Hand-over note after the visit to the robot arm customer

They build light service arms and humanoid wrists. They want a compact hollow-shaft joint module: one cylinder that turns the next link, with its servo drive inside. Today they assemble wrists from loose parts, and the cables outside snag.

**Volume and cost:** 1,500 a year, at no more than 450 euros each to make.

**Work**
- 2.8 N m rated, about 2.9 kg held 100 mm off the axis, in any attitude. Peak 4.8 N m.
- Top speed 270 degrees a second. Long spells at rated torque stay under 20 rpm.
- Less than 0.2 mm of play, felt 100 mm out.
- With power cut, the arm must stay where it is, even at peak load.
- It must know its output angle at switch-on, without a homing move or a battery.

**Fit**
- The body slides into a socket bored for 40 mm. Eight radial M2 screws hold it, 45 degrees apart, 23.5 mm behind the output face.
- A second arm holds it by a 5 mm front bracket with a 32 mm hole and eight M2 screws on a 36 mm circle, in line with the radial ones. The bracket is otherwise undrilled.
- The hand bolts on with ten M2 screws on a 27 mm circle, at 30 degree spacing. Two opposite places stay free.
- Length up to 62 mm without plugs, mass up to 270 g.
- A 4.5 mm cable bundle runs through the middle.

**Electrics**
- 48 V DC; it must also run from a 24 V pack. CAN bus.
- Six joints are chained on one cable from the rear.
- The stop button opens a separate supply line. The joint must then stop driving and hold, whatever its software does.

**Surroundings:** indoors, dry, up to 35 °C, IP40. No grease may reach the cables. The socket is aluminium and may take heat.

---

A load of 2.9 kg at 100 mm is 2.9 × 9.81 × 0.1 = 2.84 N m. With the axis level that is torque; with the axis upright the same 2.84 N m tries to tilt the output. The bearing must therefore take as much moment as the gear takes torque. Peak torque is 4.8 N m, and 270 degrees a second is 45 rpm.

**A hundred to one around a cable**

The socket fixes the body at 40 mm. Its radial M2 screws need 3 mm of thread plus drill run-out, so about 5 mm of wall, which leaves a 30 mm stator. A frameless motor of 30 x 8 mm gives 0.05 N m at 1.1 A. I take off 0.005 N m for two shaft seals and assume 65 percent gear efficiency. Rated torque then needs a ratio of 2.8 / (0.045 × 0.65) = 96.

A two-stage planetary gear would need about 10 to 1 a stage. With a 36 mm ring gear that makes the sun 36 / 9 = 4 mm, too small for a 4.5 mm cable to pass through. Three stages leave room for the cable but add length and play. A strain wave gear does it in one stage with a hole through the middle. I buy a size 8 hat-type set with 200 and 202 teeth. The component set will do, since my own rings can house it.

The hat's flange is as wide as the body, 40 mm. If it were the output, a bearing around it would not fit the socket. So the flexspline stands still, clamped in the body, and the circular spline turns the output. The ratio is 202 / 2 = 101. The motor gives 0.045 × 101 × 0.65 = 2.95 N m and runs at 4,545 rpm. Peak needs 4.8 / (101 × 0.65) + 0.005 = 0.078 N m, about 1.7 A, against the motor's 0.11 N m.

The shaft needs a front bearing, a spring washer, a web and a grease seal, 8.8 mm in a row. Behind the gear's flange, with the shaft's 1.5 mm collar after them, they would push the motor back 7.8 mm and make the joint 62.8 mm long, over the limit. I put them in an 18 mm nose on the motor housing that reaches into the flexspline's 19.4 mm bore. The rear bearing sits in a carrier whose hub dips 1.1 mm into the windings. It takes the cam's thrust both ways, while the front one floats under 14 N from the washer.

The cam is pressed on the shaft, 0.006 to 0.030 mm tight, so concentric seats must do what a floating coupling would. The spigots that centre gear and shaft have a nominal 0.005 mm of play, and the housing's gear pilot and bearing seat are cut in one chucking.

**One bearing between the flexspline and the screws**

The output bearing has to fit between the flexspline sleeve, 19.8 mm outside, and the shoulder screws on their 36 mm circle. Two thin ball bearings, 25 x 32 x 4, side by side would stand 4 mm apart at their centres, so the tilting moment puts 2.84 / 0.004 = 710 N on each. A crossed roller bearing takes it in one plane. With 42 rollers on a 27 mm circle, 21 facing each way, the moment puts 2.84 / (0.0135 × 10.5 × 0.707) = 28 N on the worst one.

No stock size fits, so I make the rings from 100Cr6, with hardened and ground raceways. The outer groove has to open for loading. Its rear half is a separate race ring, pressed into the outer ring's skirt and clamped against it by eight screws through the flexspline's flange. The skirt stops 0.05 mm short of the flange, so the clamp closes on the race ring, and the preload does not depend on the bought gear's sizes.

The hand's screws pass through the output plate and the circular spline into the inner ring. Peak torque is 4.8 / 0.0135 = 356 N at their circle. At a friction of 0.12, ten screws need about 300 N each, or 143 MPa in an M2. In the socket, eight radial screws share 4.8 / 0.02 = 240 N. The shoulder's eight M1.6 screws clamp the flexspline's flange against 4.8 / 0.018 = 267 N. At the same friction each needs 267 / (8 × 0.12) = 278 N, or 219 MPa, about half of the 450 MPa at which A2-70 steel yields. The tilting moment, the twist of tightening and its scatter come on top, so the tightening torque has yet to be worked out and tried at peak load.

**Holding, and knowing the angle**

A brake on the output would need 4.8 N m. On the motor shaft, a bought spring-applied brake of 0.06 N m holds 0.06 × 101 = 6.1 N m before friction helps. A steel disc behind it is its counter face and keeps its field from the encoders.

One encoder is not enough. A motor encoder forgets which of its 101 turns it is in. An output encoder alone would have to steer a motor whose electrical cycle repeats every 360 / (101 × 8) = 0.45 degrees of output. So I use two. A stainless cable tube turns with the output, lines the bore and carries a small ring magnet to the rear. A larger ring turns with the motor around it, on a steel yoke. Both sensors sit under the one circuit board. The motor's ring repeats every 360 / (2 × 101) = 1.78 degrees of output, so at switch-on the output sensor must be right within 0.89.

The tube has a 5 mm bore and a 7 mm outside, in a shaft bored 7.5 mm. A small bearing in the rear cover keeps its magnet on centre.

**Wires, grease and heat**

The motor's and the brake's leads are 22 and 18 mm long and plug in on top of the board, in view. Neither crosses the joint. Two rear headers in parallel make the chain, with four 2 A contacts a pole. Six joints at 36 W take 4.5 A at 48 V, and 7.7 A at the 28 V that full speed needs, of the 8 A available. The stop line alone feeds gate driver and brake, so opening it kills the bridge and closes the brake without software.

Three lip seals and four O-rings shut the grease in. Motor and drive lose about 11 W by my estimate. It leaves through the aluminium housing into the socket, helped by a thermal pad between the power switches and the cover.

**Making and assembling 1,500 a year**

The cost aim settles the process. Die-cast housings would still need their bearing seats and pilots turned, so at this volume a die saves little. Everything I make, apart from the board, is turned from bar or tube: 6061 for the housings, 7075 for the output plate, 42CrMo4 for the shaft. Gear parts, motor, brake and small bearings are bought.

Stator and front seal go into the housing, then the shaft with its rotor and bearings, then the carrier. The output bearing is built aside, its drag measured, and fitted finger-tight with the flexspline. The cam is pressed on, the circular spline eased into mesh, and the screws tightened crosswise while the shaft turns. Brake, encoder hub, output plate with tube, magnet nut and board follow. The sleeve and the cover close the rear, held by four long screws. Hub and nut unscrew, so the brake can be reached without breaking a bond.

**Against the note**

- Rated torque: to be tested. The motor's 2.95 N m against 2.8 rests on the assumed 65 percent; below 2.8 / (0.045 × 101) = 62 percent it falls short. A full 2.9 kg at 100 mm asks 2.84, just over the gear's rating. That stays open until the gear's maker allows 2.84 or the customer says that 2.85 kg is enough.
- Long spells at 35 °C: to be tested. Current is cut back from 85 °C, which leaves 50 K of rise; at 11 W, joint and link together must stay under 4.5 K/W. The front bracket needs a test of its own, since the heat reaches it only through the steel gear flange and bearing rings.
- Peak torque: to be tested, as it rests on the same 65 percent. The motor has torque to spare, and the drive limits the joint to 4.8 N m.
- Speed: met at 48 V, with half the rated torque for long runs. Missed at 24 V, as full speed needs about 28 V. Before motors are ordered, the customer must say whether something below 270 × 24 / 28 = 231 degrees a second will do on the pack, and less as it runs down. A faster winding would cure it, but six joints would then draw 6 × 36 / 24 = 9 A, over the chain's 8.
- Play: to be tested.
- Holding without power: met, 6.1 N m against 4.8.
- Angle at switch-on: to be tested. I estimate a worst error of 0.77 degrees against 0.89, a thin margin that also needs each magnet's stray field calibrated out.
- Socket: to be tested. Outer ring, both housings and cover are finished 0.025 to 0.05 mm under 40 mm, since a body turned to a bare 40 could come out larger than the bore and stick. The bought flange's rim must not exceed 40 mm either, and the pieces' small offsets from one another use up part of the gap. The radial threads sit as asked, 45 degrees apart and 20.3 + 3.2 = 23.5 mm behind the output face.
- Hand and length: met, with ten free places on the 27 mm circle and a length of 55 mm against 62. The hand's screws must reach 7.8 mm behind the face before they find thread.
- Front bracket: met. The 31 mm output turns inside the 32 mm hole, the eight threads lie on the 36 mm circle in line with the radial ones, and all eight shoulder screws are flush M1.6. M2 cheese heads would stand 1.55 mm proud of the shoulder, and the bracket would need a pocket for each.
- Cable: met, 5 mm bore for a 4.5 mm bundle.
- Mass: to be weighed; I estimate 220 to 245 g.
- Six-joint chain, CAN and stop line: provided, to be tested. The electronic parts' ratings and pin orders need checking against their data sheets first. The 7.7 A rests on my estimate of 36 W, and six joints at their limit of 1.5 A would take 9 A. The robot's controller must keep the sum under 8, or the chain needs more contacts.
- Grease: to be tested.
- IP40: missed until the rear windows are settled. The rear is open around its headers. Each window must be less than 1 mm longer and wider than its header, or a 1 mm wire gets in; the 14.8 x 5.8 mm drawn has yet to be checked against the header's data sheet.
- Cost: not costed. Bar turning, the bought gear set and the single board serve it; the made bearing, magnets and output seal work against it. Quotes for 1,500 a year must be added up against the 450 euros before release.

There is no hard stop, so travel limits rest on software. A fault could trap a hand, so the next link needs a fixed stop against the joint's mount, its strength worked out from the motor's full 0.11 N m and the arm's swing.

The model that follows has neither the travel stop nor windows matched to their headers, and both hold up its release.

design.py (build123d, millimetres) builds the pieces and their assembly, and ends with product, the parts list, where each made piece names the folder of its shop programs. Its other words: bodies: what moves as one, the first standing still; joins: how the copies of a body hold; joints: a tree, each at 0 in the pose drawn; after: joints that move first; flexible: thin and springy; couples: gears, screws, belts and cables; order: each copy with the way it comes from, and how far; show: about six seconds of the product at work; stands: false if it is held, hung or bolted down; mounted: what a wall, door or bench holds; part_of: the larger machine; yearly: how many are made in a year; spec: the ratings, loads, sizes and flows of such a product; drives: what moves each axis; tools: tool points with their payload; unit: two parts of one bought reducer or screw; harnesses: wires and cables with their ends, holds and runs, cut to length; tolerances: datums, sizes and fits that matter, by piece. Part 1 of 2:

FILE: design.py
"""Hollow-shaft robot joint module, 40 mm: strain wave gear 101 to 1, crossed roller bearing, frameless motor, brake, two encoders, servo drive."""

import math

from build123d import *


# The axis is z. The output face is the front (z = 0), the cover is the rear.
BODY_D = 40
OUTPUT_D = 31
THROUGH_D = 5
EDGE = 0.15  # broken edge
LEAD = 0.3  # lead-in chamfer
PILOT_PLAY = 0.02  # comes off each spigot
GEAR_PLAY = 0.005  # at the three spigots, the bearing seat and the carrier's rim that centre the gear
BOND = 0.04  # glue gap, on the diameter
RETAIN = 0.02  # gap for retaining compound, where the seat also centres
PRESS = 0.03  # the cam's interference on its ground seat: h6 in the bought H7 bore, 0.006 to 0.03 tight
SEAL_PRESS = 0.15  # a rubber seal's oversize

# The stack
PLATE_T = 3
SPLINE_SHOWS = 4.3
OUTER_L = 11.5
FLANGE_T = 1.5
HOUSING_L = 13.7
SLEEVE_L = 16.6
COVER_T = 2.6
BOSS_D, BOSS_H = 11, 1.8

# ISO metric threads: diameter, pitch. Clearance holes to ISO 273, dowels to ISO 2338.
M16, M2 = (1.6, 0.35), (2, 0.4)
NUT_THREAD, HUB_THREAD = (6.5, 0.35), (9, 0.35)  # fine, DIN 13-2
THREAD_PILOT = 0.9  # the plain band in which a fine thread runs out, and which centres its nut
NUT_PLAIN, HUB_PLAIN = 1.3, 1.1  # the plain bores that go over that band, and past its end
M16_CLEAR, M2_CLEAR = 1.8, 2.2
TAP_RUNOUT = 0.7  # drilled beyond a blind thread or a reamed depth
MOUTH = 0.4  # a hole's chamfer is this much wider than the hole
BUTTON_D, BUTTON_H, BUTTON_KEY = 3.5, 1.3, 1.3
CAP_D, CAP_H, CAP_KEY = 3, 1.6, 1.5
SUNK_D, SUNK_H, SINK_D = 3, 0.96, 3.6  # DIN 965 head, in a countersink to ISO 15065
SUNK_RIM, SUNK_BELOW = SUNK_H - (SUNK_D - M16[0]) / 2, (SINK_D - M16[0]) / 2 - SUNK_H
DOWEL_D, DOWEL_DRILL, DOWEL_SLIP = 2, 1.9, 2.05

# Output face: twelve places for M2, of which two lie in notches and hold the plate
OUTPUT_PCD, OUTPUT_HOLES = 27, 12
OUTPUT_TURN = -7.5
NOTCH_W, NOTCH_DEEP, NOTCH_R = 4.2, 1.8, 0.8
NOTCH_RIM_D = OUTPUT_D + 0.1  # the rounded corners run out just beyond the rim
NOTCH_ANGLES = (0, 180)
OUTPUT_ANGLES = [360 / OUTPUT_HOLES * k for k in range(OUTPUT_HOLES)]
OUTPUT_THREAD = 3
OUTPUT_DOWEL_ANGLE, PLATE_DOWEL_DEEP, RING_DOWEL_DEEP = 105, 1.3, 2.2
SPLINE_SCREW_ANGLES = (45, 135, 225, 315)

# Shoulder: eight flush screws and eight free M2 threads; body: eight radial M2 threads
SHOULDER_PCD = 36
FLUSH_ANGLES = [45 * k for k in range(8)]
MOUNT_ANGLES = [22.5 + 45 * k for k in range(8)]
RADIAL_Z, RADIAL_MOUTH = 3.2, 2.6
RADIAL_THREAD, SHOULDER_THREAD, HOUSING_THREAD = 3, 4, 3.8
GEAR_DOWEL_ANGLE, GEAR_DOWEL_DEEP = 102.5, 3.2

# Strain wave set, size 8, hat type
TEETH, MODULE = 200, 0.1
RATIO = (TEETH + 2) // 2
FLEX_BORE, FLEX_WALL, FLEX_L, FLEX_FACE = 19.4, 0.2, 14.2, 4.6
FLEX_BOSS_D, FLEX_BOSS_BORE, FLEX_BOSS_H, FLEX_SEAT_D, DIAPHRAGM_Z = 32.2, 28.6, 1, 30.2, -0.5
SPLINE_T, SPLINE_SPIGOT, SPLINE_SEAT_D = 4.8, 1.5, 23.2
SPLINE_POCKET_D, SPLINE_POCKET_DEEP = 3.2, 1.8
PLATE_PILOT = 1
CAM_BORE, CAM_D, CAM_W, CAM_HOLE_PCD, CAM_HOLE_D, CAM_HOLES = 9, 14.6, 4, 11.7, 1.2, 8
CAM_SUNK = 0.4  # below the flexspline's rim
FLEX_RACE_T, FLEX_BALL_D, FLEX_BALLS = 0.5, 1.6, 19
CORD, GLAND = 0.6, 0.47  # O-ring cord, and the height it is squeezed to

# Crossed roller bearing; no stock size fits between the flexspline and the shoulder's screws
ROLLER_D, ROLLER_L, ROLLERS, ROLLER_PCD = 2, 1.9, 42, 27
PRELOAD = 0.002  # across a roller; the rollers' grade is picked for a drag of 0.01 to 0.03 N m
VEE = (ROLLER_D - PRELOAD) / math.sqrt(2)  # half the diagonal of the square raceway
RING_GAP = 0.35  # from the rollers' circle to each ring's land
FLANK = VEE - RING_GAP
RACE_Z = 8  # the rollers' plane, behind the shoulder
SKIRT_BORE, SKIRT_GAP, RACE_PRESS = 38.6, 0.05, 0.015  # the outer ring's skirt centres the race ring, and ends short of the flange
RACE_SLOT_ANGLES = sorted((*FLUSH_ANGLES, GEAR_DOWEL_ANGLE))
INNER_L, INNER_BORE, INNER_LAND_L = 9.8, 21.6, 4.8
RELIEF_W, RELIEF_D = 0.4, 24
SEAL_D, SEAL_OD, SEAL_W, SEAL_DEEP = 30, 32, 2, 2.7
OUTER_CLEAR_D, OUTER_CLEAR_DEEP = 30.6, 5.7

# Motor, its shaft and bearings (6700: 10 x 15 x 4)
STATOR_D, STATOR_BORE, STACK_L, STACK_Z = 30, 18, 8, 2.5
SLOTS, YOKE_T, TOOTH_W, SHOE_T, SLOT_MOUTH = 12, 1.6, 2.2, 0.6, 1
END_TURN, COIL_W, COIL_FROM, COIL_TO = 1.8, 5, 9.75, 13.1
LINK_RING_D, LINK_RING_W = 26.4, 1.2
ROTOR_D, ROTOR_BORE, POLES, MAGNET_T, MAGNET_GAP = 17.4, 11.2, 16, 1.5, 0.4
JOURNAL_D, BEARING_D, BEARING_W = 10, 15, 4
JOURNAL_FIT = 0.01  # m5
SEAL_TRACK_D = JOURNAL_D - PILOT_PLAY  # the front bearing passes over it without scoring it
SHAFT_BORE, COLLAR_D, COLLAR_W, BRAKE_SEAT_D, FLATS_AF, FLATS_L = 7.5, 13, 1.5, 9.8, 9.1, 1.6
NOSE_D, NOSE_L, HOUSING_PILOT, WINDING_ROOM_D, WALL_Z = 18, 10.8, 1.3, 28, 0.3
SHAFT_SEAL_OD, SHAFT_SEAL_W, WEB_D, WEB_T = 14, 3, 12, 1.2
TIP_L = 2.8  # the shaft runs on past the cam, into the seal in the output plate
TIP_SEAL_OD, TIP_SEAL_W, PLATE_HUB_D = 13, 3, 15
WAVE_OD, WAVE_ID, WAVE_T, WAVE_H, WAVE_FREE = 14.8, 12.2, 0.2, 0.6, 1  # 35 N a mm

# Bearing carrier and what stands on it
SLEEVE_BORE = 37.4
CARRIER_T, CARRIER_SUNK, CARRIER_HUB_D, CARRIER_HUB_H, CARRIER_EYE_D = 3.5, 1, 17.6, 1.5, 13.6
CARRIER_PCD, CARRIER_THREAD = 34, 3.2
CARRIER_ANGLES = (62, 118, 242, 298)
CARRIER_DOWEL_ANGLE, CARRIER_DOWEL_DEEP, CARRIER_DOWEL_ROOM = 180, 6, 2.3
WIRE_NOTCH_W, WIRE_NOTCH_FROM, WIRE_NOTCH_R = 8, 11.8, 1.6
POST_PCD, POST_AF, POST_L, POST_THREAD, STUD_L = 31, 3, 11, 4, 3
POST_ANGLES = (37, 143, 228, 312)  # the board goes on one way only

# Brake and shield
BRAKE_D, BRAKE_BORE, BRAKE_H, BRAKE_PILOT, BRAKE_PCD = 26, 11, 3.6, 0.7, 22
BRAKE_ANGLES, BRAKE_SPRING_ANGLES = (90, 210, 330), (30, 150, 270)
BRAKE_COIL_ID, BRAKE_COIL_OD, BRAKE_POCKET = 13, 18.6, 2.8
BRAKE_GAP, ARMATURE_T, DISC_T, DISC_D, BRAKE_SLEEVE_D, BRAKE_SPRING_D = 0.1, 0.8, 0.8, 18.4, 2.8, 2.2
SHIELD_T, SHIELD_BORE = 1.5, 15

# Encoders. Each sensor lies just outside its ring's rim, where the field turns in the board's plane: 23 to 55 mT at the output's, 22 to 42 mT at the motor's.
# The motor's ring repeats every 1.78 degrees of the output, and at power-up the output's sensor tells which period it is.
# The steel yoke leaves under 2 mT of each ring at the other's sensor, which the controller subtracts by a table from the calibration run
CODE_RING_OD, CODE_RING_ID, YOKE_BORE, TUBE_MAGNET_OD, TUBE_MAGNET_ID, CODE_T = 25, 21.5, 18, 11, 8, 1.8
MOTOR_SENSOR_R, OUTPUT_SENSOR_R = CODE_RING_OD / 2 + 1.4, TUBE_MAGNET_OD / 2 + 1.1
HUB_NECK_D, HUB_NECK_L, HUB_DISC_D, HUB_DISC_T, HUB_SEAT_L, HUB_PILOT, HUB_RECESS_D = 13.2, 1.5, 24, 0.8, 2, 0.8, 11.8
HUB_PIN_D, HUB_PIN_PCD, HUB_PIN_ANGLES = 1.5, 15, (0, 180)  # for a pin driver
NUT_HEAD_D, NUT_HEAD_H, NUT_AF = 9, 0.9, 8

# Cable tube and board
TUBE_D, TUBE_END_D, TUBE_Z, TUBE_L, TUBE_FLANGE_T = 7, 6, 0.8, 54, 0.8
TUBE_BEARING_D, TUBE_BEARING_W, TUBE_PLAY = 10, 3, 0.01  # MR106; it keeps the output's magnet on centre
BOARD_D, BOARD_BORE, BOARD_T = 36.6, 7.4, 1
LEAD_NOTCH_FROM, LEAD_NOTCH_R, BRAKE_NOTCH_W, BRAKE_PLUG_Y = 15.3, 1, 3.6, 2.3  # the leads rise past the board's rim to sockets on its top
SOCKET_X, SOCKET_H, PLUG_PITCH, PLUG_FROM, PLUG_L = 9.5, 2, 1.5, 1.35, 2.5  # Molex Pico-Lock, side entry, 150 V
PAD_L, PAD_W, PAD_T, BRIDGE_Y = 17, 3, 2.5, 8.9  # over the bridge, squeezed to 2.2

# Rear cover: four long screws, threaded in the motor housing at 0.15 N m, draw it and the electronics housing against that housing's rim
COVER_PCD, COVER_ANGLES = 33.6, (50, 130, 203, 337)  # the cover goes on one way only
TIE_CLEAR, COVER_THREAD = 2.4, 6.4  # their way past the board, and their thread's depth
COVER_SINK_D, COVER_SINK_DEEP = 3.8, 0.9
COVER_SPIGOT, COVER_HUB_D, COVER_POCKET_D, COVER_POCKET_Z = 1.5, 12.6, 34.8, 0.9
COVER_RELIEF_D, COVER_RELIEF_H, BOSS_BORE = 8.6, 0.3, 6.4
WINDOW_L, WINDOW_W, WINDOW_R, WINDOW_Y = 14.8, 5.8, 1.1, 14.1  # for Hirose DF11 headers of twelve pins

# Where each piece's own z = 0 lies
Z_OUTER = PLATE_T + SPLINE_SHOWS
Z_INNER = PLATE_T + SPLINE_T
Z_RACE = Z_OUTER + RACE_Z
Z_FLANGE = Z_OUTER + OUTER_L
Z_HOUSING = Z_FLANGE + FLANGE_T
Z_SLEEVE = Z_HOUSING + HOUSING_L
Z_COVER = Z_SLEEVE + SLEEVE_L
Z_CAM = Z_FLANGE - FLEX_L + CAM_SUNK
Z_SHAFT = Z_CAM - TIP_L
Z_TIP_SEAL = TUBE_Z + TUBE_FLANGE_T
Z_NOSE = Z_HOUSING - NOSE_L
Z_WAVE = Z_NOSE + SHAFT_SEAL_W + WEB_T
Z_FRONT_BEARING = Z_WAVE + WAVE_H
Z_STACK = Z_HOUSING + STACK_Z
Z_CARRIER = Z_SLEEVE - CARRIER_SUNK
Z_REAR_BEARING = Z_CARRIER - CARRIER_HUB_H
Z_BRAKE = Z_CARRIER + CARRIER_T
Z_ARMATURE = Z_BRAKE + BRAKE_H + BRAKE_GAP
Z_DISC = Z_ARMATURE + ARMATURE_T
Z_SHIELD = Z_DISC + DISC_T
Z_HUB = Z_SHIELD + 0.3
Z_CODE = Z_HUB + HUB_NECK_L + HUB_DISC_T
Z_BOARD = Z_BRAKE + POST_L
Z_SOCKETS = Z_BOARD + BOARD_T + SOCKET_H / 2
Z_TUBE_BEARING = Z_COVER - COVER_SPIGOT

# Lengths that follow
PLATE_PILOT_Z, PLATE_L = PLATE_T + PLATE_PILOT, Z_TIP_SEAL + TIP_SEAL_W
INNER_RACE_Z = Z_RACE - Z_INNER
INNER_LAND_D, OUTER_LAND_D, APEX_D = ROLLER_PCD - 2 * RING_GAP, ROLLER_PCD + 2 * RING_GAP, ROLLER_PCD + 2 * VEE
OUTER_RING_L, RACE_RING_L = OUTER_L - SKIRT_GAP, OUTER_L - RACE_Z
RACE_FLOOR_Z = RACE_RING_L - FLEX_BOSS_H - GLAND
CARRIER_SEAT_Z = HOUSING_L - CARRIER_SUNK
SHAFT_L = Z_HUB + HUB_SEAT_L - Z_SHAFT
HUB_L = HUB_NECK_L + HUB_DISC_T + HUB_PILOT
NUT_L, NUT_SEAT_Z = CODE_T + NUT_HEAD_H, Z_CODE - TUBE_Z
PLUG_REAR_X = SOCKET_X + PLUG_FROM + PLUG_L
ROLLER_ANGLES = [360 / ROLLERS * k for k in range(ROLLERS)]
UP = (Align.CENTER, Align.CENTER, Align.MIN)
DOWN = (Align.CENTER, Align.CENTER, Align.MAX)


def land(d, z0, z1, front=0, rear=0):
    """One diameter of a turned profile from z0 to z1, with the chamfers of its two ends, as corners (diameter, z, chamfer)."""
    return [(d, z0, front), (d, z1, rear)]


# Turned profiles, each from front to rear
PLATE_OUTSIDE = (land(OUTPUT_D, 0, PLATE_T, LEAD, EDGE) + land(SPLINE_SEAT_D - PILOT_PLAY, PLATE_T, PLATE_PILOT_Z, rear=EDGE)
                 + land(PLATE_HUB_D, PLATE_PILOT_Z, PLATE_L, rear=EDGE))
PLATE_INSIDE = land(THROUGH_D, 0, TUBE_Z, front=EDGE) + land(TIP_SEAL_OD, TUBE_Z, PLATE_L, rear=LEAD)

TUBE_OUTSIDE = (land(TIP_SEAL_OD - RETAIN, 0, TUBE_FLANGE_T, front=LEAD)  # its face sets the tube square
                + land(TUBE_D, TUBE_FLANGE_T, NUT_SEAT_Z)
                + land(NUT_THREAD[0], NUT_SEAT_Z, NUT_SEAT_Z + NUT_L)
                + land(TUBE_END_D - TUBE_PLAY, NUT_SEAT_Z + NUT_L + LEAD, TUBE_L, rear=EDGE))
TUBE_INSIDE = land(THROUGH_D, 0, TUBE_L, 0.1, 0.1)

INNER_RACEWAY = [(INNER_LAND_D, INNER_RACE_Z - FLANK, 0), (ROLLER_PCD - 2 * VEE + RELIEF_W, INNER_RACE_Z - RELIEF_W / 2, 0),
                 *land(RELIEF_D, INNER_RACE_Z - RELIEF_W / 2, INNER_RACE_Z + RELIEF_W / 2),
                 (ROLLER_PCD - 2 * VEE + RELIEF_W, INNER_RACE_Z + RELIEF_W / 2, 0), (INNER_LAND_D, INNER_RACE_Z + FLANK, 0)]
INNER_OUTSIDE = [*land(SEAL_D, 0, INNER_LAND_L, EDGE, LEAD), (INNER_LAND_D, INNER_LAND_L, 0.5), *INNER_RACEWAY, (INNER_LAND_D, INNER_L, LEAD)]
INNER_INSIDE = land(SPLINE_SEAT_D, 0, SPLINE_SPIGOT + GLAND, front=LEAD) + land(INNER_BORE, SPLINE_SPIGOT + GLAND, INNER_L, rear=LEAD)

OUTER_OUTSIDE = land(BODY_D, 0, OUTER_RING_L, EDGE, EDGE)
OUTER_INSIDE = [*land(SEAL_OD, 0, SEAL_DEEP, front=EDGE), *land(OUTER_CLEAR_D, SEAL_DEEP, OUTER_CLEAR_DEEP),
                *land(OUTER_LAND_D, OUTER_CLEAR_DEEP, RACE_Z - FLANK, front=LEAD), (APEX_D, RACE_Z, 0),
                *land(SKIRT_BORE, RACE_Z, OUTER_RING_L, rear=EDGE)]

RACE_RING_OUTSIDE = land(SKIRT_BORE + RACE_PRESS, 0, RACE_RING_L, LEAD, EDGE)
RACE_RING_INSIDE = [(APEX_D, 0, 0), *land(OUTER_LAND_D, FLANK, RACE_FLOOR_Z, rear=EDGE), *land(FLEX_BOSS_D, RACE_FLOOR_Z, RACE_RING_L, rear=LEAD)]

HOUSING_OUTSIDE = (land(NOSE_D, -NOSE_L, -HOUSING_PILOT, front=0.5)
                   + land(FLEX_SEAT_D - GEAR_PLAY, -HOUSING_PILOT, 0, front=LEAD)
                   + land(BODY_D, 0, HOUSING_L, EDGE, LEAD))
HOUSING_INSIDE = (land(SHAFT_SEAL_OD, -NOSE_L, SHAFT_SEAL_W - NOSE_L, front=LEAD)
                  + land(WEB_D, SHAFT_SEAL_W - NOSE_L, Z_WAVE - Z_HOUSING)
                  + land(BEARING_D + GEAR_PLAY, Z_WAVE - Z_HOUSING, WALL_Z, rear=LEAD)
                  + land(WINDING_ROOM_D, WALL_Z, STACK_Z)
                  + land(STATOR_D + BOND, STACK_Z, CARRIER_SEAT_Z, rear=LEAD)
                  + land(SLEEVE_BORE, CARRIER_SEAT_Z, HOUSING_L, rear=EDGE))

SHAFT_STEPS = [z - Z_SHAFT for z in (Z_CAM + CAM_W, Z_WAVE, Z_FRONT_BEARING + BEARING_W, Z_STACK - COLLAR_W, Z_STACK, Z_REAR_BEARING, Z_BRAKE, Z_HUB)]
SHAFT_OUTSIDE = (land(CAM_BORE - PILOT_PLAY, 0, TIP_L, front=LEAD)  # tip seal
                 + land(CAM_BORE + PRESS, TIP_L, SHAFT_STEPS[0])  # cam
                 + land(SEAL_TRACK_D, *SHAFT_STEPS[0:2], front=EDGE)  # seal
                 + land(JOURNAL_D + JOURNAL_FIT, *SHAFT_STEPS[1:3])  # front bearing
                 + land(ROTOR_BORE, *SHAFT_STEPS[2:4])
                 + land(COLLAR_D, *SHAFT_STEPS[3:5], EDGE, EDGE)
                 + land(ROTOR_BORE - BOND, *SHAFT_STEPS[4:6], rear=EDGE)  # rotor
                 + land(JOURNAL_D + JOURNAL_FIT, *SHAFT_STEPS[5:7])  # rear bearing
                 + land(BRAKE_SEAT_D, *SHAFT_STEPS[6:8])  # brake disc
                 + land(HUB_THREAD[0], SHAFT_STEPS[7], SHAFT_L, rear=EDGE))  # encoder hub
SHAFT_INSIDE = land(SHAFT_BORE, 0, SHAFT_L, EDGE, EDGE)

CARRIER_OUTSIDE = land(CARRIER_HUB_D, -CARRIER_HUB_H, 0, front=LEAD) + land(SLEEVE_BORE - GEAR_PLAY, 0, CARRIER_T, LEAD, LEAD)
CARRIER_INSIDE = (land(BEARING_D + RETAIN, -CARRIER_HUB_H, BEARING_W - CARRIER_HUB_H, front=LEAD)
                  + land(CARRIER_EYE_D, BEARING_W - CARRIER_HUB_H, CARRIER_T, rear=EDGE))

SHIELD_OUTSIDE = land(BRAKE_D, 0, SHIELD_T, front=EDGE)
SHIELD_INSIDE = land(SHIELD_BORE, 0, SHIELD_T, front=EDGE)

HUB_OUTSIDE = (land(HUB_NECK_D, 0, HUB_NECK_L, front=LEAD) + land(HUB_DISC_D, HUB_NECK_L, HUB_L - HUB_PILOT)
               + land(YOKE_BORE - RETAIN, HUB_L - HUB_PILOT, HUB_L, rear=EDGE))
HUB_INSIDE = (land(HUB_THREAD[0] + PILOT_PLAY, 0, HUB_PLAIN, front=0.1) + land(HUB_THREAD[0], HUB_PLAIN, HUB_SEAT_L)
              + land(HUB_RECESS_D, HUB_SEAT_L, HUB_L, rear=EDGE))

YOKE_OUTSIDE = land(CODE_RING_ID - BOND, 0, CODE_T, EDGE, EDGE)
YOKE_INSIDE = land(YOKE_BORE, 0, CODE_T, EDGE, EDGE)

NUT_OUTSIDE = land(TUBE_MAGNET_ID - RETAIN, 0, CODE_T, front=EDGE) + land(NUT_HEAD_D, CODE_T, NUT_L, rear=EDGE)
NUT_INSIDE = land(NUT_THREAD[0] + PILOT_PLAY, 0, NUT_PLAIN, front=0.05) + land(NUT_THREAD[0], NUT_PLAIN, NUT_L)

SLEEVE_OUTSIDE = land(BODY_D, 0, SLEEVE_L, LEAD, 0.05)
SLEEVE_INSIDE = land(SLEEVE_BORE, 0, SLEEVE_L, LEAD, LEAD)

COVER_OUTSIDE = (land(SLEEVE_BORE - PILOT_PLAY, -COVER_SPIGOT, 0, front=LEAD) + land(BODY_D, 0, COVER_T, 0.05, EDGE)
                 + land(BOSS_D, COVER_T, COVER_T + BOSS_H, rear=EDGE))
COVER_SEAT_Z = TUBE_BEARING_W - COVER_SPIGOT
COVER_INSIDE = (land(TUBE_BEARING_D + RETAIN, -COVER_SPIGOT, COVER_SEAT_Z, front=LEAD)
                + land(COVER_RELIEF_D, COVER_SEAT_Z, COVER_SEAT_Z + COVER_RELIEF_H)
                + land(BOSS_BORE, COVER_SEAT_Z + COVER_RELIEF_H, COVER_T + BOSS_H, rear=LEAD))


def chamfered(corners):
    """A closed run of corners (diameter, z, chamfer) as points (radius, z)."""
    points = []
    for k, (d, z, size) in enumerate(corners):
        if not size:
            points.append((d / 2, z))
            continue
        for d1, z1, _ in (corners[k - 1], corners[(k + 1) % len(corners)]):
            share = size / math.hypot((d1 - d) / 2, z1 - z)
            points.append(((d + (d1 - d) * share) / 2, z + (z1 - z) * share))
    return points


def half_section(outside, inside):
    """The sketch that a turned piece is revolved from."""
    with BuildSketch(Plane.XZ) as section:
        with BuildLine():
            Polyline(chamfered(outside + inside[::-1]), close=True)
        make_face()
    return section.sketch


def annulus(outer_d, inner_d, z=0):
    with BuildSketch(Plane.XY.offset(z)) as ring:
        Circle(outer_d / 2)
        Circle(inner_d / 2, mode=Mode.SUBTRACT)
    return ring.sketch


def polar(radius, angle):
    return radius * math.cos(math.radians(angle)), radius * math.sin(math.radians(angle))


def bolt_circle(pcd, angles, z, front=False):
    """Places on a face that looks to the rear, or to the front."""
    return [Location((*polar(pcd / 2, angle), z), (180 if front else 0, 0, 0)) for angle in angles]


def open_slots(pcd, angles, width):
    """Slots that run from a bolt circle out through the rim."""
    with BuildSketch() as slots:
        with Locations([Rot(0, 0, angle) * Pos(BODY_D / 2, 0) for angle in angles]):
            SlotCenterToCenter(BODY_D - pcd, width)
    return slots.sketch


def blind_hole(d, depth, drill_d, mouth_d):
    """What a drill, a countersink and a tap or reamer take out, below z = 0."""
    with BuildPart() as cutter:
        Cylinder(drill_d / 2, depth + TAP_RUNOUT, align=DOWN)
        Cylinder(d / 2, depth, align=DOWN)
        Cone(d / 2, mouth_d / 2, (mouth_d - d) / 2, align=DOWN)
    return cutter.part


def tapped_hole(thread, depth, mouth_d=None):
    d, pitch = thread
    return blind_hole(d, depth, d - pitch, mouth_d or d + MOUTH)


def dowel_hole(depth):
    return blind_hole(DOWEL_D, depth, DOWEL_DRILL, DOWEL_D + MOUTH)


def tooth_ring(count, small_r, large_r, z):
    """The outline of a ring of fine teeth between two radii."""
    tooth = ((small_r, -0.36), (large_r, -0.14), (large_r, 0.14), (small_r, 0.36))
    with BuildSketch(Plane.XY.offset(z)) as teeth:
        Polygon([polar(r, (k + share) * 360 / count) for k in range(count) for r, share in tooth], align=None)
    return teeth.sketch


# Made pieces

def make_output_plate():
    with BuildPart() as plate:
        revolve(half_section(PLATE_OUTSIDE, PLATE_INSIDE), Axis.Z)
        with BuildSketch(mode=Mode.PRIVATE) as face:
            Circle(NOTCH_RIM_D / 2)
            with PolarLocations(OUTPUT_D / 2, len(NOTCH_ANGLES)):
                SlotCenterToCenter(OUTPUT_D - OUTPUT_PCD, NOTCH_W, mode=Mode.SUBTRACT)
            fillet(face.vertices().filter_by(lambda v: abs(v.X) > OUTPUT_PCD / 2 + 1), NOTCH_R)
        with BuildSketch():  # the two notches
            Circle(BODY_D / 2)
            add(face.sketch, mode=Mode.SUBTRACT)
        extrude(amount=NOTCH_DEEP, mode=Mode.SUBTRACT)
        with Locations(bolt_circle(OUTPUT_PCD, OUTPUT_ANGLES, 0, front=True)):
            CounterSinkHole(M2_CLEAR / 2, (M2_CLEAR + MOUTH) / 2, counter_sink_angle=90)
        with Locations(bolt_circle(OUTPUT_PCD, [OUTPUT_DOWEL_ANGLE], PLATE_T)):
            CounterSinkHole(DOWEL_SLIP / 2, (DOWEL_D + MOUTH) / 2, PLATE_DOWEL_DEEP, 90)
    return plate.part


def make_cable_tube():
    """With its nut off, it leaves through the motor shaft together with the output plate."""
    with BuildPart() as tube:
        revolve(half_section(TUBE_OUTSIDE, TUBE_INSIDE), Axis.Z)
    return tube.part


def make_inner_ring():
    with BuildPart() as ring:
        revolve(half_section(INNER_OUTSIDE, INNER_INSIDE), Axis.Z)
        with Locations(bolt_circle(OUTPUT_PCD, OUTPUT_ANGLES, 0, front=True)):
            add(tapped_hole(M2, OUTPUT_THREAD, M2_CLEAR), mode=Mode.SUBTRACT)
        with Locations(bolt_circle(OUTPUT_PCD, SPLINE_SCREW_ANGLES, 0, front=True)):
            add(tapped_hole(M16, OUTPUT_THREAD), mode=Mode.SUBTRACT)
        with Locations(bolt_circle(OUTPUT_PCD, [OUTPUT_DOWEL_ANGLE], 0, front=True)):
            add(dowel_hole(RING_DOWEL_DEEP), mode=Mode.SUBTRACT)
    return ring.part


def make_outer_ring():
    with BuildPart() as ring:
        revolve(half_section(OUTER_OUTSIDE, OUTER_INSIDE), Axis.Z)
        with Locations(bolt_circle(SHOULDER_PCD, FLUSH_ANGLES, 0, front=True)):
            CounterSinkHole(M16_CLEAR / 2, SINK_D / 2, counter_sink_angle=90)
        with Locations(bolt_circle(SHOULDER_PCD, MOUNT_ANGLES, 0, front=True)):
            add(tapped_hole(M2, SHOULDER_THREAD), mode=Mode.SUBTRACT)
    return ring.part


def make_race_ring():
    """The rear half of the outer raceway. The shoulder's screws pass through its slots and clamp it between the outer ring and the flexspline's flange."""
    with BuildPart() as ring:
        revolve(half_section(RACE_RING_OUTSIDE, RACE_RING_INSIDE), Axis.Z)
        extrude(open_slots(SHOULDER_PCD, RACE_SLOT_ANGLES, M2_CLEAR), RACE_RING_L, mode=Mode.SUBTRACT)
    return ring.part


def make_motor_housing():
    """Its nose reaches into the flexspline and carries the shaft seal and the front bearing."""
    with BuildPart() as housing:
        revolve(half_section(HOUSING_OUTSIDE, HOUSING_INSIDE), Axis.Z)
        with Locations([Rot(0, 0, angle) * Location((BODY_D / 2, 0, RADIAL_Z), (0, 90, 0)) for angle in MOUNT_ANGLES]):
            add(tapped_hole(M2, RADIAL_THREAD, RADIAL_MOUTH), mode=Mode.SUBTRACT)
        with Locations(bolt_circle(SHOULDER_PCD, FLUSH_ANGLES, 0, front=True)):
            add(tapped_hole(M16, HOUSING_THREAD), mode=Mode.SUBTRACT)
        with Locations(bolt_circle(SHOULDER_PCD, [GEAR_DOWEL_ANGLE], 0, front=True)):
            add(dowel_hole(GEAR_DOWEL_DEEP), mode=Mode.SUBTRACT)
        with Locations(bolt_circle(CARRIER_PCD, CARRIER_ANGLES, CARRIER_SEAT_Z)):
            add(tapped_hole(M16, CARRIER_THREAD), mode=Mode.SUBTRACT)
        with Locations(bolt_circle(CARRIER_PCD, [CARRIER_DOWEL_ANGLE], CARRIER_SEAT_Z)):
            add(dowel_hole(CARRIER_DOWEL_DEEP), mode=Mode.SUBTRACT)
        with Locations(bolt_circle(COVER_PCD, COVER_ANGLES, CARRIER_SEAT_Z)):
            add(tapped_hole(M2, COVER_THREAD, M2_CLEAR), mode=Mode.SUBTRACT)
    return housing.part


def make_motor_shaft():
    with BuildPart() as shaft:
        revolve(half_section(SHAFT_OUTSIDE, SHAFT_INSIDE), Axis.Z)
        with BuildSketch(Plane.XY.offset(SHAFT_L - HUB_SEAT_L)):  # two flats drive the brake disc
            Circle(COLLAR_D / 2)
            Rectangle(2 * COLLAR_D, FLATS_AF, mode=Mode.SUBTRACT)
        extrude(amount=-FLATS_L, mode=Mode.SUBTRACT)
    return shaft.part


def make_bearing_carrier():
    with BuildPart() as carrier:
        revolve(half_section(CARRIER_OUTSIDE, CARRIER_INSIDE), Axis.Z)
        with BuildSketch():  # an open notch for the motor's leads
            with Locations((SLEEVE_BORE / 2, 0)):
                RectangleRounded(SLEEVE_BORE - 2 * WIRE_NOTCH_FROM, WIRE_NOTCH_W, WIRE_NOTCH_R)
        extrude(amount=CARRIER_T, mode=Mode.SUBTRACT)
        with Locations(bolt_circle(COVER_PCD, COVER_ANGLES, CARRIER_T)):
            Hole(M2_CLEAR / 2)
        with Locations(bolt_circle(CARRIER_PCD, CARRIER_ANGLES, CARRIER_T)):
            Hole(M16_CLEAR / 2)
        with Locations(bolt_circle(CARRIER_PCD, [CARRIER_DOWEL_ANGLE], 0, front=True)):
            CounterSinkHole(DOWEL_SLIP / 2, (DOWEL_D + MOUTH) / 2, CARRIER_DOWEL_ROOM, 90)
        with Locations(bolt_circle(POST_PCD, POST_ANGLES, CARRIER_T)):
            CounterSinkHole(M2[0] / 2, M2_CLEAR / 2, counter_sink_angle=90)
        with Locations(bolt_circle(BRAKE_PCD, BRAKE_ANGLES, CARRIER_T)):
            CounterSinkHole(M16[0] / 2, M16_CLEAR / 2, counter_sink_angle=90)
    return carrier.part


def make_magnetic_shield():
    """The brake's counter face; it also keeps the fields of motor and brake from the encoders."""
    with BuildPart() as shield:
        revolve(half_section(SHIELD_OUTSIDE, SHIELD_INSIDE), Axis.Z)
        with Locations(bolt_circle(BRAKE_PCD, BRAKE_ANGLES, SHIELD_T)):
            CounterSinkHole(M16_CLEAR / 2, SINK_D / 2, counter_sink_angle=90)
    return shield.part


def make_encoder_hub():
    """Screwed on the motor shaft. It is not magnetic, so the output's magnet keeps its field."""
    with BuildPart() as hub:
        revolve(half_section(HUB_OUTSIDE, HUB_INSIDE), Axis.Z)
        with Locations(bolt_circle(HUB_PIN_PCD, HUB_PIN_ANGLES, HUB_L)):
            Hole(HUB_PIN_D / 2)
    return hub.part


def make_encoder_yoke():
    """The back iron of the motor's code ring, and the screen between the two encoders."""
    with BuildPart() as yoke:
        revolve(half_section(YOKE_OUTSIDE, YOKE_INSIDE), Axis.Z)
    return yoke.part


def make_magnet_nut():
    """Carries the output's magnet on the cable tube."""
    with BuildPart() as nut:
        revolve(half_section(NUT_OUTSIDE, NUT_INSIDE), Axis.Z)
        with BuildSketch(Plane.XY.offset(CODE_T)):
            Circle(NUT_HEAD_D)
            RegularPolygon(NUT_AF / 2, 6, major_radius=False, mode=Mode.SUBTRACT)
        extrude(amount=NUT_HEAD_H, mode=Mode.SUBTRACT)
    return nut.part


def make_driver_board():
    with BuildPart() as board:
        with BuildSketch():
            add(annulus(BOARD_D, BOARD_BORE))
            add(open_slots(COVER_PCD, COVER_ANGLES, TIE_CLEAR), mode=Mode.SUBTRACT)
            for place, width in (((BOARD_D / 2, 0), WIRE_NOTCH_W), ((-BOARD_D / 2, BRAKE_PLUG_Y), BRAKE_NOTCH_W)):
                with Locations(place):
                    RectangleRounded(BOARD_D - 2 * LEAD_NOTCH_FROM, width, LEAD_NOTCH_R, mode=Mode.SUBTRACT)
        extrude(amount=BOARD_T)
        with Locations(bolt_circle(POST_PCD, POST_ANGLES, BOARD_T)):
            Hole(M2_CLEAR / 2)
    return board.part


def make_electronics_housing():
    with BuildPart() as sleeve:
        revolve(half_section(SLEEVE_OUTSIDE, SLEEVE_INSIDE), Axis.Z)
    return sleeve.part


def make_rear_cover():
    with BuildPart() as cover:
        revolve(half_section(COVER_OUTSIDE, COVER_INSIDE), Axis.Z)
        extrude(annulus(COVER_POCKET_D, COVER_HUB_D, -COVER_SPIGOT), COVER_SPIGOT + COVER_POCKET_Z, mode=Mode.SUBTRACT)
        with BuildSketch():
            with Locations((0, WINDOW_Y), (0, -WINDOW_Y)):
                RectangleRounded(WINDOW_L, WINDOW_W, WINDOW_R)
        extrude(amount=COVER_T, both=True, mode=Mode.SUBTRACT)
        with Locations(bolt_circle(COVER_PCD, COVER_ANGLES, COVER_T)):
            CounterBoreHole(M2_CLEAR / 2, COVER_SINK_D / 2, COVER_SINK_DEEP)
    return cover.part



def make_circular_spline():
    pitch_r = (TEETH + 2) * MODULE / 2
    outside = land(OUTPUT_D, 0, SPLINE_T, EDGE, EDGE) + land(SPLINE_SEAT_D - GEAR_PLAY, SPLINE_T, SPLINE_T + SPLINE_SPIGOT, rear=EDGE)
    inside = land(SPLINE_SEAT_D, 0, PLATE_PILOT + GLAND, front=EDGE) + land(FLEX_BORE, PLATE_PILOT + GLAND, SPLINE_T + SPLINE_SPIGOT, rear=0.7)
    with BuildPart() as spline:
        revolve(half_section(outside, inside), Axis.Z)
        with Locations(bolt_circle(OUTPUT_PCD, OUTPUT_ANGLES, 0, front=True)):
            Hole(M2_CLEAR / 2)
        with Locations(bolt_circle(OUTPUT_PCD, SPLINE_SCREW_ANGLES, 0, front=True)):
            CounterBoreHole(M16_CLEAR / 2, SPLINE_POCKET_D / 2, SPLINE_POCKET_DEEP)
        with Locations(bolt_circle(OUTPUT_PCD, [OUTPUT_DOWEL_ANGLE], 0, front=True)):
            Hole(DOWEL_SLIP / 2)
        extrude(tooth_ring(TEETH + 2, pitch_r - 0.3 * MODULE, pitch_r + 1.2 * MODULE, 0), SPLINE_T + SPLINE_SPIGOT, mode=Mode.SUBTRACT)
    return spline.part


def make_flexspline():
    pitch_r = TEETH * MODULE / 2
    outside = (land(FLEX_BORE + 2 * FLEX_WALL, -FLEX_L, DIAPHRAGM_Z, rear=0.3) + land(FLEX_BOSS_BORE, DIAPHRAGM_Z, -FLEX_BOSS_H)
               + land(FLEX_BOSS_D - GEAR_PLAY, -FLEX_BOSS_H, 0, front=EDGE) + land(BODY_D, 0, FLANGE_T, EDGE, EDGE))
    inside = (land(FLEX_BORE, -FLEX_L, DIAPHRAGM_Z + FLEX_WALL, rear=0.4) + land(FLEX_SEAT_D, DIAPHRAGM_Z + FLEX_WALL, FLANGE_T - GLAND)
              + land(FLEX_SEAT_D + 2.8 * CORD, FLANGE_T - GLAND, FLANGE_T))
    with BuildPart() as spline:
        revolve(half_section(outside, inside), Axis.Z)
        for angles, d in ((FLUSH_ANGLES, M16_CLEAR), ([GEAR_DOWEL_ANGLE], DOWEL_SLIP)):
            with Locations(bolt_circle(SHOULDER_PCD, angles, FLANGE_T)):
                Hole(d / 2)
        with BuildSketch(Plane.XY.offset(-FLEX_L)):
            add(tooth_ring(TEETH, pitch_r - 0.9 * MODULE, pitch_r + 0.4 * MODULE, 0))
            Circle(FLEX_BORE / 2, mode=Mode.SUBTRACT)
        extrude(amount=FLEX_FACE)
    return spline.part


def oval(major_d, z=0):
    """The wave generator's form: its two radii differ by twice the module."""
    with BuildSketch(Plane.XY.offset(z)) as form:
        Ellipse(major_d / 2, major_d / 2 - 2 * MODULE)
    return form.sketch


def make_wave_cam():
    with BuildPart() as cam:
        extrude(oval(CAM_D), CAM_W)
        with Locations((0, 0, CAM_W)):
            CounterSinkHole(CAM_BORE / 2, CAM_BORE / 2 + EDGE, counter_sink_angle=90)
            with PolarLocations(CAM_HOLE_PCD / 2, CAM_HOLES):
                Hole(CAM_HOLE_D / 2)
    return cam.part


def flex_ball_places():
    major = (CAM_D + FLEX_BORE) / 4
    turns = [2 * math.pi * (k + 0.5) / FLEX_BALLS for k in range(FLEX_BALLS)]
    return [(major * math.cos(t), (major - 2 * MODULE) * math.sin(t), CAM_W / 2) for t in turns]


def make_flexible_bearing():
    outer_d = FLEX_BORE - 0.06
    with BuildPart() as bearing:
        with BuildSketch():
            add(oval(outer_d))
            add(oval(outer_d - 2 * FLEX_RACE_T), mode=Mode.SUBTRACT)
            add(oval(CAM_D + 2 * FLEX_RACE_T))
            add(oval(CAM_D), mode=Mode.SUBTRACT)
        extrude(amount=CAM_W)
        chamfer(bearing.edges().group_by(Axis.Z)[-1].sort_by(SortBy.LENGTH)[-1], LEAD)
        with Locations(flex_ball_places()):
            Sphere(FLEX_BALL_D / 2)
    return bearing.part


def make_ball_cage():
    middle = (CAM_D + FLEX_BORE) / 2
    with BuildPart() as cage:
        extrude(oval(middle + 0.8, 0.5), CAM_W / 2)
        extrude(oval(middle - 0.8), CAM_W, mode=Mode.SUBTRACT)
        with Locations(flex_ball_places()):
            Sphere(FLEX_BALL_D / 2 + 0.02, mode=Mode.SUBTRACT)
    return cage.part


# The frameless motor

def make_stator():
    with BuildPart() as stator:
        with BuildSketch(mode=Mode.PRIVATE) as slots:
            add(annulus(STATOR_D - 2 * YOKE_T, STATOR_BORE + 2 * SHOE_T))
            with PolarLocations(STATOR_D / 4, SLOTS):
                Rectangle(STATOR_D / 2, TOOTH_W, mode=Mode.SUBTRACT)
            with PolarLocations(STATOR_BORE / 2, SLOTS, 180 / SLOTS):
                Rectangle(3 * SHOE_T, SLOT_MOUTH)
        revolve(half_section(land(STATOR_D, 0, STACK_L, front=LEAD), land(STATOR_BORE, 0, STACK_L)), Axis.Z)
        extrude(slots.sketch, STACK_L, mode=Mode.SUBTRACT)
    return stator.part


def make_windings():
    """A coil on each tooth, and the potted ring that links them and holds the thermistor."""
    with BuildPart() as windings:
        with BuildSketch(*[Plane.YZ.rotated((0, 0, 360 / SLOTS * k)).offset(COIL_FROM) for k in range(SLOTS)]):
            with Locations((0, STACK_L / 2)):
                RectangleRounded(COIL_W, STACK_L + 2 * END_TURN, END_TURN)
                Rectangle(TOOTH_W, STACK_L, mode=Mode.SUBTRACT)
        extrude(amount=COIL_TO - COIL_FROM)
        extrude(annulus(LINK_RING_D + LINK_RING_W, LINK_RING_D - LINK_RING_W, STACK_L + END_TURN), -LINK_RING_W)
    return windings.part


def make_rotor():
    with BuildPart() as rotor:
        with BuildSketch():  # the magnets
            add(annulus(ROTOR_D, ROTOR_D - 2 * MAGNET_T))
            with PolarLocations(ROTOR_D / 2, POLES):
                Rectangle(3 * MAGNET_T, MAGNET_GAP, mode=Mode.SUBTRACT)
        extrude(amount=STACK_L)
        revolve(half_section(land(ROTOR_D - 2 * MAGNET_T, 0, STACK_L), land(ROTOR_BORE, 0, STACK_L, front=LEAD)), Axis.Z)  # the yoke
    return rotor.part



def make_brake_body():
    outside = land(CARRIER_EYE_D - PILOT_PLAY, -BRAKE_PILOT, 0, front=EDGE) + land(BRAKE_D, 0, BRAKE_H, EDGE, EDGE)
    with BuildPart() as body:
        revolve(half_section(outside, land(BRAKE_BORE, -BRAKE_PILOT, BRAKE_H)), Axis.Z)
        extrude(annulus(BRAKE_COIL_OD, BRAKE_COIL_ID, BRAKE_H), -BRAKE_POCKET, mode=Mode.SUBTRACT)
        with Locations(bolt_circle(BRAKE_PCD, BRAKE_SPRING_ANGLES, BRAKE_H)):
            Hole(BRAKE_SPRING_D / 2 + 0.1, BRAKE_POCKET)
        with Locations(bolt_circle(BRAKE_PCD, BRAKE_ANGLES, BRAKE_H)):
            Cylinder(BRAKE_SLEEVE_D / 2, BRAKE_GAP + ARMATURE_T + DISC_T, align=UP)
            Hole(M16_CLEAR / 2)
    return body.part


def make_brake_coil():
    with BuildPart() as coil:
        extrude(annulus(BRAKE_COIL_OD, BRAKE_COIL_ID), BRAKE_POCKET - 0.2)
    return coil.part


def make_brake_spring():
    with BuildPart() as spring:
        extrude(annulus(BRAKE_SPRING_D, BRAKE_SPRING_D - 0.7), BRAKE_POCKET + BRAKE_GAP)
    return spring.part


def make_brake_armature():
    with BuildPart() as armature:
        with BuildSketch():
            add(annulus(BRAKE_D, BRAKE_BORE))
            with PolarLocations(BRAKE_D / 2, len(BRAKE_ANGLES), BRAKE_ANGLES[0]):
                SlotCenterToCenter(BRAKE_D - BRAKE_PCD, BRAKE_SLEEVE_D + 0.1, mode=Mode.SUBTRACT)
        extrude(amount=ARMATURE_T)
    return armature.part


def make_brake_disc():
    with BuildPart() as disc:
        Cylinder(DISC_D / 2, DISC_T, align=UP)
        with BuildSketch():
            Circle((BRAKE_SEAT_D + 0.06) / 2)
            Rectangle(DISC_D, FLATS_AF + 0.06, mode=Mode.INTERSECT)
        extrude(amount=DISC_T, mode=Mode.SUBTRACT)
    return disc.part


# Standard parts

def make_roller():
    with BuildPart() as roller:
        Cylinder(ROLLER_D / 2, ROLLER_L)
        chamfer(roller.edges().filter_by(GeomType.CIRCLE), EDGE)
    return roller.part


def make_bearing_inner(bore, outer_d, width, balls):
    """The inner ring with its balls."""
    height = (outer_d - bore) / 2
    with BuildPart() as ring:
        revolve(half_section(land(bore + 0.56 * height, 0, width), land(bore, 0, width, EDGE, EDGE)), Axis.Z)
        with Locations((0, 0, width / 2)):
            with PolarLocations((bore + height) / 2, balls, 180 / balls):
                Sphere(0.3 * height)
    return ring.part


def make_bearing_outer(bore, outer_d, width):
    """The outer ring with its two shields."""
    height = (outer_d - bore) / 2
    with BuildPart() as ring:
        revolve(half_section(land(outer_d, 0, width, EDGE, EDGE), land(outer_d - 0.56 * height, 0, width)), Axis.Z)
        with Locations((0, 0, width / 2)):
            Torus((bore + height) / 2, 0.3 * height + 0.01, mode=Mode.SUBTRACT)
        for z in (0.3, width - 0.3):
            extrude(annulus(outer_d - 0.56 * height, bore + 0.56 * height + 0.1, z), 0.1, both=True)
    return ring.part


def make_wave_washer():
    turns = [math.radians(10 * k) for k in range(36)]
    rise = (WAVE_H - WAVE_T) / 2
    rims = [Edge.make_spline([(d / 2 * math.cos(t), d / 2 * math.sin(t), rise + rise * math.cos(3 * t)) for t in turns], periodic=True)
            for d in (WAVE_ID, WAVE_OD)]
    with BuildPart() as washer:
        extrude(Face.make_surface_from_curves(*rims), WAVE_T, dir=(0, 0, 1))
    return washer.part


def make_lip_seal(shaft_d, outer_d, width):
    """Its back lies on z = 0, and its lip points toward the grease."""
    span = outer_d - shaft_d
    inside = [(shaft_d + 0.35 * span, 0, 0), (shaft_d - 0.06, 0.75 * width, 0), (shaft_d + 0.2 * span, 0.85 * width, 0),
              (shaft_d + 0.5 * span, 0.3 * width, 0), *land(shaft_d + 0.6 * span, 0.3 * width, width)]
    with BuildPart() as seal:
        revolve(half_section(land(outer_d + SEAL_PRESS, 0, width, EDGE, EDGE), inside), Axis.Z)
    return seal.part


def make_o_ring(bore):
    with BuildPart() as ring:
        Torus((bore + CORD) / 2, CORD / 2)
    return ring.part


def make_ring_magnet(outer_d, bore):
    with BuildPart() as magnet:
        revolve(half_section(land(outer_d, 0, CODE_T), land(bore, 0, CODE_T, front=EDGE)), Axis.Z)
    return magnet.part


def make_thermal_pad():
    with BuildPart() as pad:
        Box(PAD_L, PAD_W, PAD_T, align=DOWN)
    return pad.part


def make_plug(ways):
    with BuildPart() as plug:
        Box(PLUG_L, ways * PLUG_PITCH - 0.2, SOCKET_H, align=(Align.MAX, Align.CENTER, Align.CENTER))
    return plug.part


def make_standoff():
    with BuildPart() as post:
        with BuildSketch():
            RegularPolygon(POST_AF / 2, 6, major_radius=False)
        extrude(amount=POST_L)
        Cylinder(M2[0] / 2, STUD_L, align=DOWN)
        with Locations((0, 0, POST_L)):
            Hole(M2[0] / 2, POST_THREAD)
    return post.part


def make_dowel(length):
    with BuildPart() as pin:
        Cylinder(DOWEL_D / 2, length, align=UP)
        chamfer(pin.edges().filter_by(GeomType.CIRCLE), 0.2)
    return pin.part


def make_button_screw(length):
    with BuildPart() as screw:
        with BuildSketch(Plane.XZ):
            with BuildLine():
                side = Polyline((0.9, BUTTON_H), (0, BUTTON_H), (0, -length), (0.8, -length), (M2[0] / 2, 0.2 - length),
                                (M2[0] / 2, 0), (BUTTON_D / 2, 0), (BUTTON_D / 2, 0.45))
                RadiusArc(side @ 0, side @ 1, 1.1)
            make_face()
        revolve(axis=Axis.Z)
        with BuildSketch(Plane.XY.offset(BUTTON_H)):
            RegularPolygon(BUTTON_KEY / 2, 6, major_radius=False)
        extrude(amount=-0.8, mode=Mode.SUBTRACT)
    return screw.part


def make_cap_screw(length):
    with BuildPart() as screw:
        Cylinder(CAP_D / 2, CAP_H, align=UP)
        Cylinder(M16[0] / 2, length, align=DOWN)
        rims = screw.edges().filter_by(GeomType.CIRCLE).sort_by(Axis.Z)
        chamfer([rims[0], rims[-1]], EDGE)
        with BuildSketch(Plane.XY.offset(CAP_H)):
            RegularPolygon(CAP_KEY / 2, 6, major_radius=False)
        extrude(amount=-0.9, mode=Mode.SUBTRACT)
    return screw.part


def make_sunk_screw(length):
    with BuildPart() as screw:
        Cylinder(M16[0] / 2, length, align=DOWN)
        chamfer(screw.edges().sort_by(Axis.Z)[0], EDGE)
        Cylinder(SUNK_D / 2, SUNK_RIM, align=DOWN)
        with Locations((0, 0, -SUNK_RIM)):
            Cone(M16[0] / 2, SUNK_D / 2, SUNK_H - SUNK_RIM, align=DOWN)
        with BuildSketch(Plane.XZ, Plane.YZ):  # cross recess
            Polygon((-0.85, 0), (-0.25, -0.8), (0.25, -0.8), (0.85, 0), align=None)
        extrude(amount=0.2, both=True, mode=Mode.SUBTRACT)
    return screw.part


OUTPUT = Rot(0, 0, OUTPUT_TURN)

if __name__ == "__main__":
    roller, spline_ring, brake_spring = make_roller(), make_o_ring(SPLINE_SEAT_D - 2 * CORD), make_brake_spring()
    bearing_inner, bearing_outer = make_bearing_inner(JOURNAL_D, BEARING_D, BEARING_W, 12), make_bearing_outer(JOURNAL_D, BEARING_D, BEARING_W)
    post, board_screw, dowel = make_standoff(), make_button_screw(4), make_dowel(8)
    plate_screw, cover_screw = make_button_screw(8), make_button_screw(25)
    spline_screw, carrier_screw, flush_screw, brake_screw = make_cap_screw(5), make_cap_screw(6), make_sunk_screw(16), make_sunk_screw(10)
    assembly = Compound(children=[
        Pos(0, 0, Z_HOUSING) * make_motor_housing(),  # Motor housing-1
        Pos(0, 0, Z_OUTER) * make_outer_ring(),  # Outer ring-1
        Pos(0, 0, Z_RACE) * make_race_ring(),  # Race ring-1
        OUTPUT * Pos(0, 0, Z_INNER) * make_inner_ring(),  # Inner ring-1
        *[Rot(0, 0, angle) * Location((ROLLER_PCD / 2, 0, Z_RACE), (0, 45 if k % 2 else -45, 0)) * roller for k, angle in enumerate(ROLLER_ANGLES)],  # Roller
        Pos(0, 0, Z_OUTER + SEAL_DEEP - SEAL_W) * make_lip_seal(SEAL_D, SEAL_OD, SEAL_W),  # Output seal-1
        OUTPUT * make_output_plate(),  # Output plate-1
        OUTPUT * Pos(0, 0, TUBE_Z) * make_cable_tube(),  # Cable tube-1
        OUTPUT * Pos(0, 0, PLATE_T) * make_circular_spline(),  # Circular spline-1
        Pos(0, 0, Z_FLANGE) * make_flexspline(),  # Flexspline-1
        Pos(0, 0, Z_CAM) * make_wave_cam(),  # Wave generator cam-1
        Pos(0, 0, Z_CAM) * make_flexible_bearing(),  # Wave generator bearing-1
        Pos(0, 0, Z_CAM) * make_ball_cage(),  # Wave generator cage-1
        *[Pos(0, 0, z + GLAND / 2) * spline_ring for z in (PLATE_PILOT_Z, Z_INNER + SPLINE_SPIGOT)],  # Spline O-ring
        Pos(0, 0, Z_HOUSING - GLAND / 2) * make_o_ring(FLEX_SEAT_D),  # Flange O-ring-1
        Pos(0, 0, Z_FLANGE - FLEX_BOSS_H - GLAND / 2) * make_o_ring(FLEX_BOSS_D - 2 * CORD),  # Race O-ring-1
        Pos(0, 0, Z_SHAFT) * make_motor_shaft(),  # Motor shaft-1
        Location((0, 0, Z_NOSE + SHAFT_SEAL_W), (180, 0, 0)) * make_lip_seal(JOURNAL_D, SHAFT_SEAL_OD, SHAFT_SEAL_W),  # Shaft seal-1
        Pos(0, 0, Z_TIP_SEAL) * make_lip_seal(CAM_BORE, TIP_SEAL_OD, TIP_SEAL_W),  # Tip seal-1
        Pos(0, 0, Z_WAVE) * make_wave_washer(),  # Wave washer-1
        *[Pos(0, 0, z) * bearing_inner for z in (Z_FRONT_BEARING, Z_REAR_BEARING)],  # Shaft bearing inner
        *[Pos(0, 0, z) * bearing_outer for z in (Z_FRONT_BEARING, Z_REAR_BEARING)],  # Shaft bearing outer
        Pos(0, 0, Z_STACK) * make_stator(),  # Stator-1
        Pos(0, 0, Z_STACK) * make_windings(),  # Windings-1
        Pos(0, 0, Z_STACK) * make_rotor(),  # Rotor-1
        Pos(0, 0, Z_CARRIER) * make_bearing_carrier(),  # Bearing carrier-1
        Pos(0, 0, Z_BRAKE) * make_brake_body(),  # Brake body-1
        Pos(0, 0, Z_BRAKE + BRAKE_H - BRAKE_POCKET) * make_brake_coil(),  # Brake coil-1
        *[at * brake_spring for at in bolt_circle(BRAKE_PCD, BRAKE_SPRING_ANGLES, Z_BRAKE + BRAKE_H - BRAKE_POCKET)],  # Brake spring
        Pos(0, 0, Z_ARMATURE) * make_brake_armature(),  # Brake armature-1
        Pos(0, 0, Z_DISC) * make_brake_disc(),  # Brake disc-1
        Pos(0, 0, Z_SHIELD) * make_magnetic_shield(),  # Magnetic shield-1
        Pos(0, 0, Z_HUB) * make_encoder_hub(),  # Encoder hub-1
        Pos(0, 0, Z_CODE) * make_encoder_yoke(),  # Encoder yoke-1
        Pos(0, 0, Z_CODE) * make_ring_magnet(CODE_RING_OD, CODE_RING_ID),  # Motor encoder magnet-1
        OUTPUT * Pos(0, 0, Z_CODE) * make_magnet_nut(),  # Magnet nut-1
        Pos(0, 0, Z_CODE) * make_ring_magnet(TUBE_MAGNET_OD, TUBE_MAGNET_ID),  # Output encoder magnet-1
        Pos(0, 0, Z_BOARD) * make_driver_board(),  # Driver board-1
        Pos(PLUG_REAR_X, 0, Z_SOCKETS) * make_plug(5),  # Motor plug-1
        Pos(-PLUG_REAR_X, BRAKE_PLUG_Y, Z_SOCKETS) * Rot(0, 0, 180) * make_plug(2),  # Brake plug-1
        *[at * post for at in bolt_circle(POST_PCD, POST_ANGLES, Z_BRAKE)],  # Board standoff
        *[at * board_screw for at in bolt_circle(POST_PCD, POST_ANGLES, Z_BOARD + BOARD_T)],  # Board screw
        Pos(0, 0, Z_SLEEVE) * make_electronics_housing(),  # Electronics housing-1
        Pos(0, 0, Z_COVER) * make_rear_cover(),  # Rear cover-1
        Pos(0, BRIDGE_Y, Z_COVER + COVER_POCKET_Z) * make_thermal_pad(),  # Thermal pad-1
        Pos(0, 0, Z_TUBE_BEARING) * make_bearing_inner(TUBE_END_D, TUBE_BEARING_D, TUBE_BEARING_W, 10),  # Tube bearing inner-1
        Pos(0, 0, Z_TUBE_BEARING) * make_bearing_outer(TUBE_END_D, TUBE_BEARING_D, TUBE_BEARING_W),  # Tube bearing outer-1
        OUTPUT * Pos(*polar(OUTPUT_PCD / 2, OUTPUT_DOWEL_ANGLE), Z_INNER + RING_DOWEL_DEEP) * Rot(180, 0, 0) * dowel,  # Output dowel-1
        Pos(*polar(SHOULDER_PCD / 2, GEAR_DOWEL_ANGLE), Z_HOUSING + GEAR_DOWEL_DEEP) * Rot(180, 0, 0) * dowel,  # Housing dowel-1
        Pos(*polar(CARRIER_PCD / 2, CARRIER_DOWEL_ANGLE), Z_CARRIER - CARRIER_DOWEL_DEEP) * dowel,  # Housing dowel-2
        *[OUTPUT * at * plate_screw for at in bolt_circle(OUTPUT_PCD, NOTCH_ANGLES, NOTCH_DEEP, front=True)],  # Plate screw
        *[OUTPUT * at * spline_screw for at in bolt_circle(OUTPUT_PCD, SPLINE_SCREW_ANGLES, PLATE_T + SPLINE_POCKET_DEEP, front=True)],  # Spline screw
        *[at * flush_screw for at in bolt_circle(SHOULDER_PCD, FLUSH_ANGLES, Z_OUTER + SUNK_BELOW, front=True)],  # Ring screw
        *[at * carrier_screw for at in bolt_circle(CARRIER_PCD, CARRIER_ANGLES, Z_BRAKE)],  # Carrier screw
        *[at * brake_screw for at in bolt_circle(BRAKE_PCD, BRAKE_ANGLES, Z_SHIELD + SHIELD_T - SUNK_BELOW)],  # Brake screw
        *[at * cover_screw for at in bolt_circle(COVER_PCD, COVER_ANGLES, Z_COVER + COVER_T - COVER_SINK_DEEP)],  # Cover screw
    ])


def copies(name, count):
    return [f"{name}-{k + 1}" for k in range(count)]


def thread(size, z0, z1, male=True):
    return {"male": male, "d": size[0], "pitch": size[1], "from": [0, 0, z0], "to": [0, 0, z1]}


def seat(d, z, size, position=0.02):
    return {"at": [0, 0, z], "d": d, "size": size, "position": position}


def from_rear(*names, travel=60):
    return {"put": list(names), "from": [0, 0, 1], "travel": travel}


def from_front(*names, travel=60):
    return {"put": list(names), "from": [0, 0, -1], "travel": travel}


REDUCER = "strain wave reducer, hat component set 8, 200 and 202 teeth, 101 to 1, 2.8 N m"
MOTOR = "frameless torque motor 30 x 8, 48 V, 0.05 N m at 1.1 A, peak 0.11 N m, with thermistor"
BRAKE = "spring-applied brake 0.06 N m, 24 V 3.6 W, 26 x 6, without flange"
SHAFT_BEARING = "ball bearing 6700-ZZ C3, 10 x 15 x 4"
TUBE_BEARING = "ball bearing MR106-ZZ, 6 x 10 x 3"
MAGNET_LIMITS = "made to order: bore +0.05/0, thickness +-0.05"  # the brittle rings must slip onto their seats
Z_LEADS = Z_STACK + STACK_L + END_TURN
BRAKE_LEAD_ANGLE = 180 - math.degrees(math.asin(2 * BRAKE_PLUG_Y / BRAKE_D))
WAVE_GENERATOR = ["Wave generator cam-1", "Wave generator bearing-1", "Wave generator cage-1"]
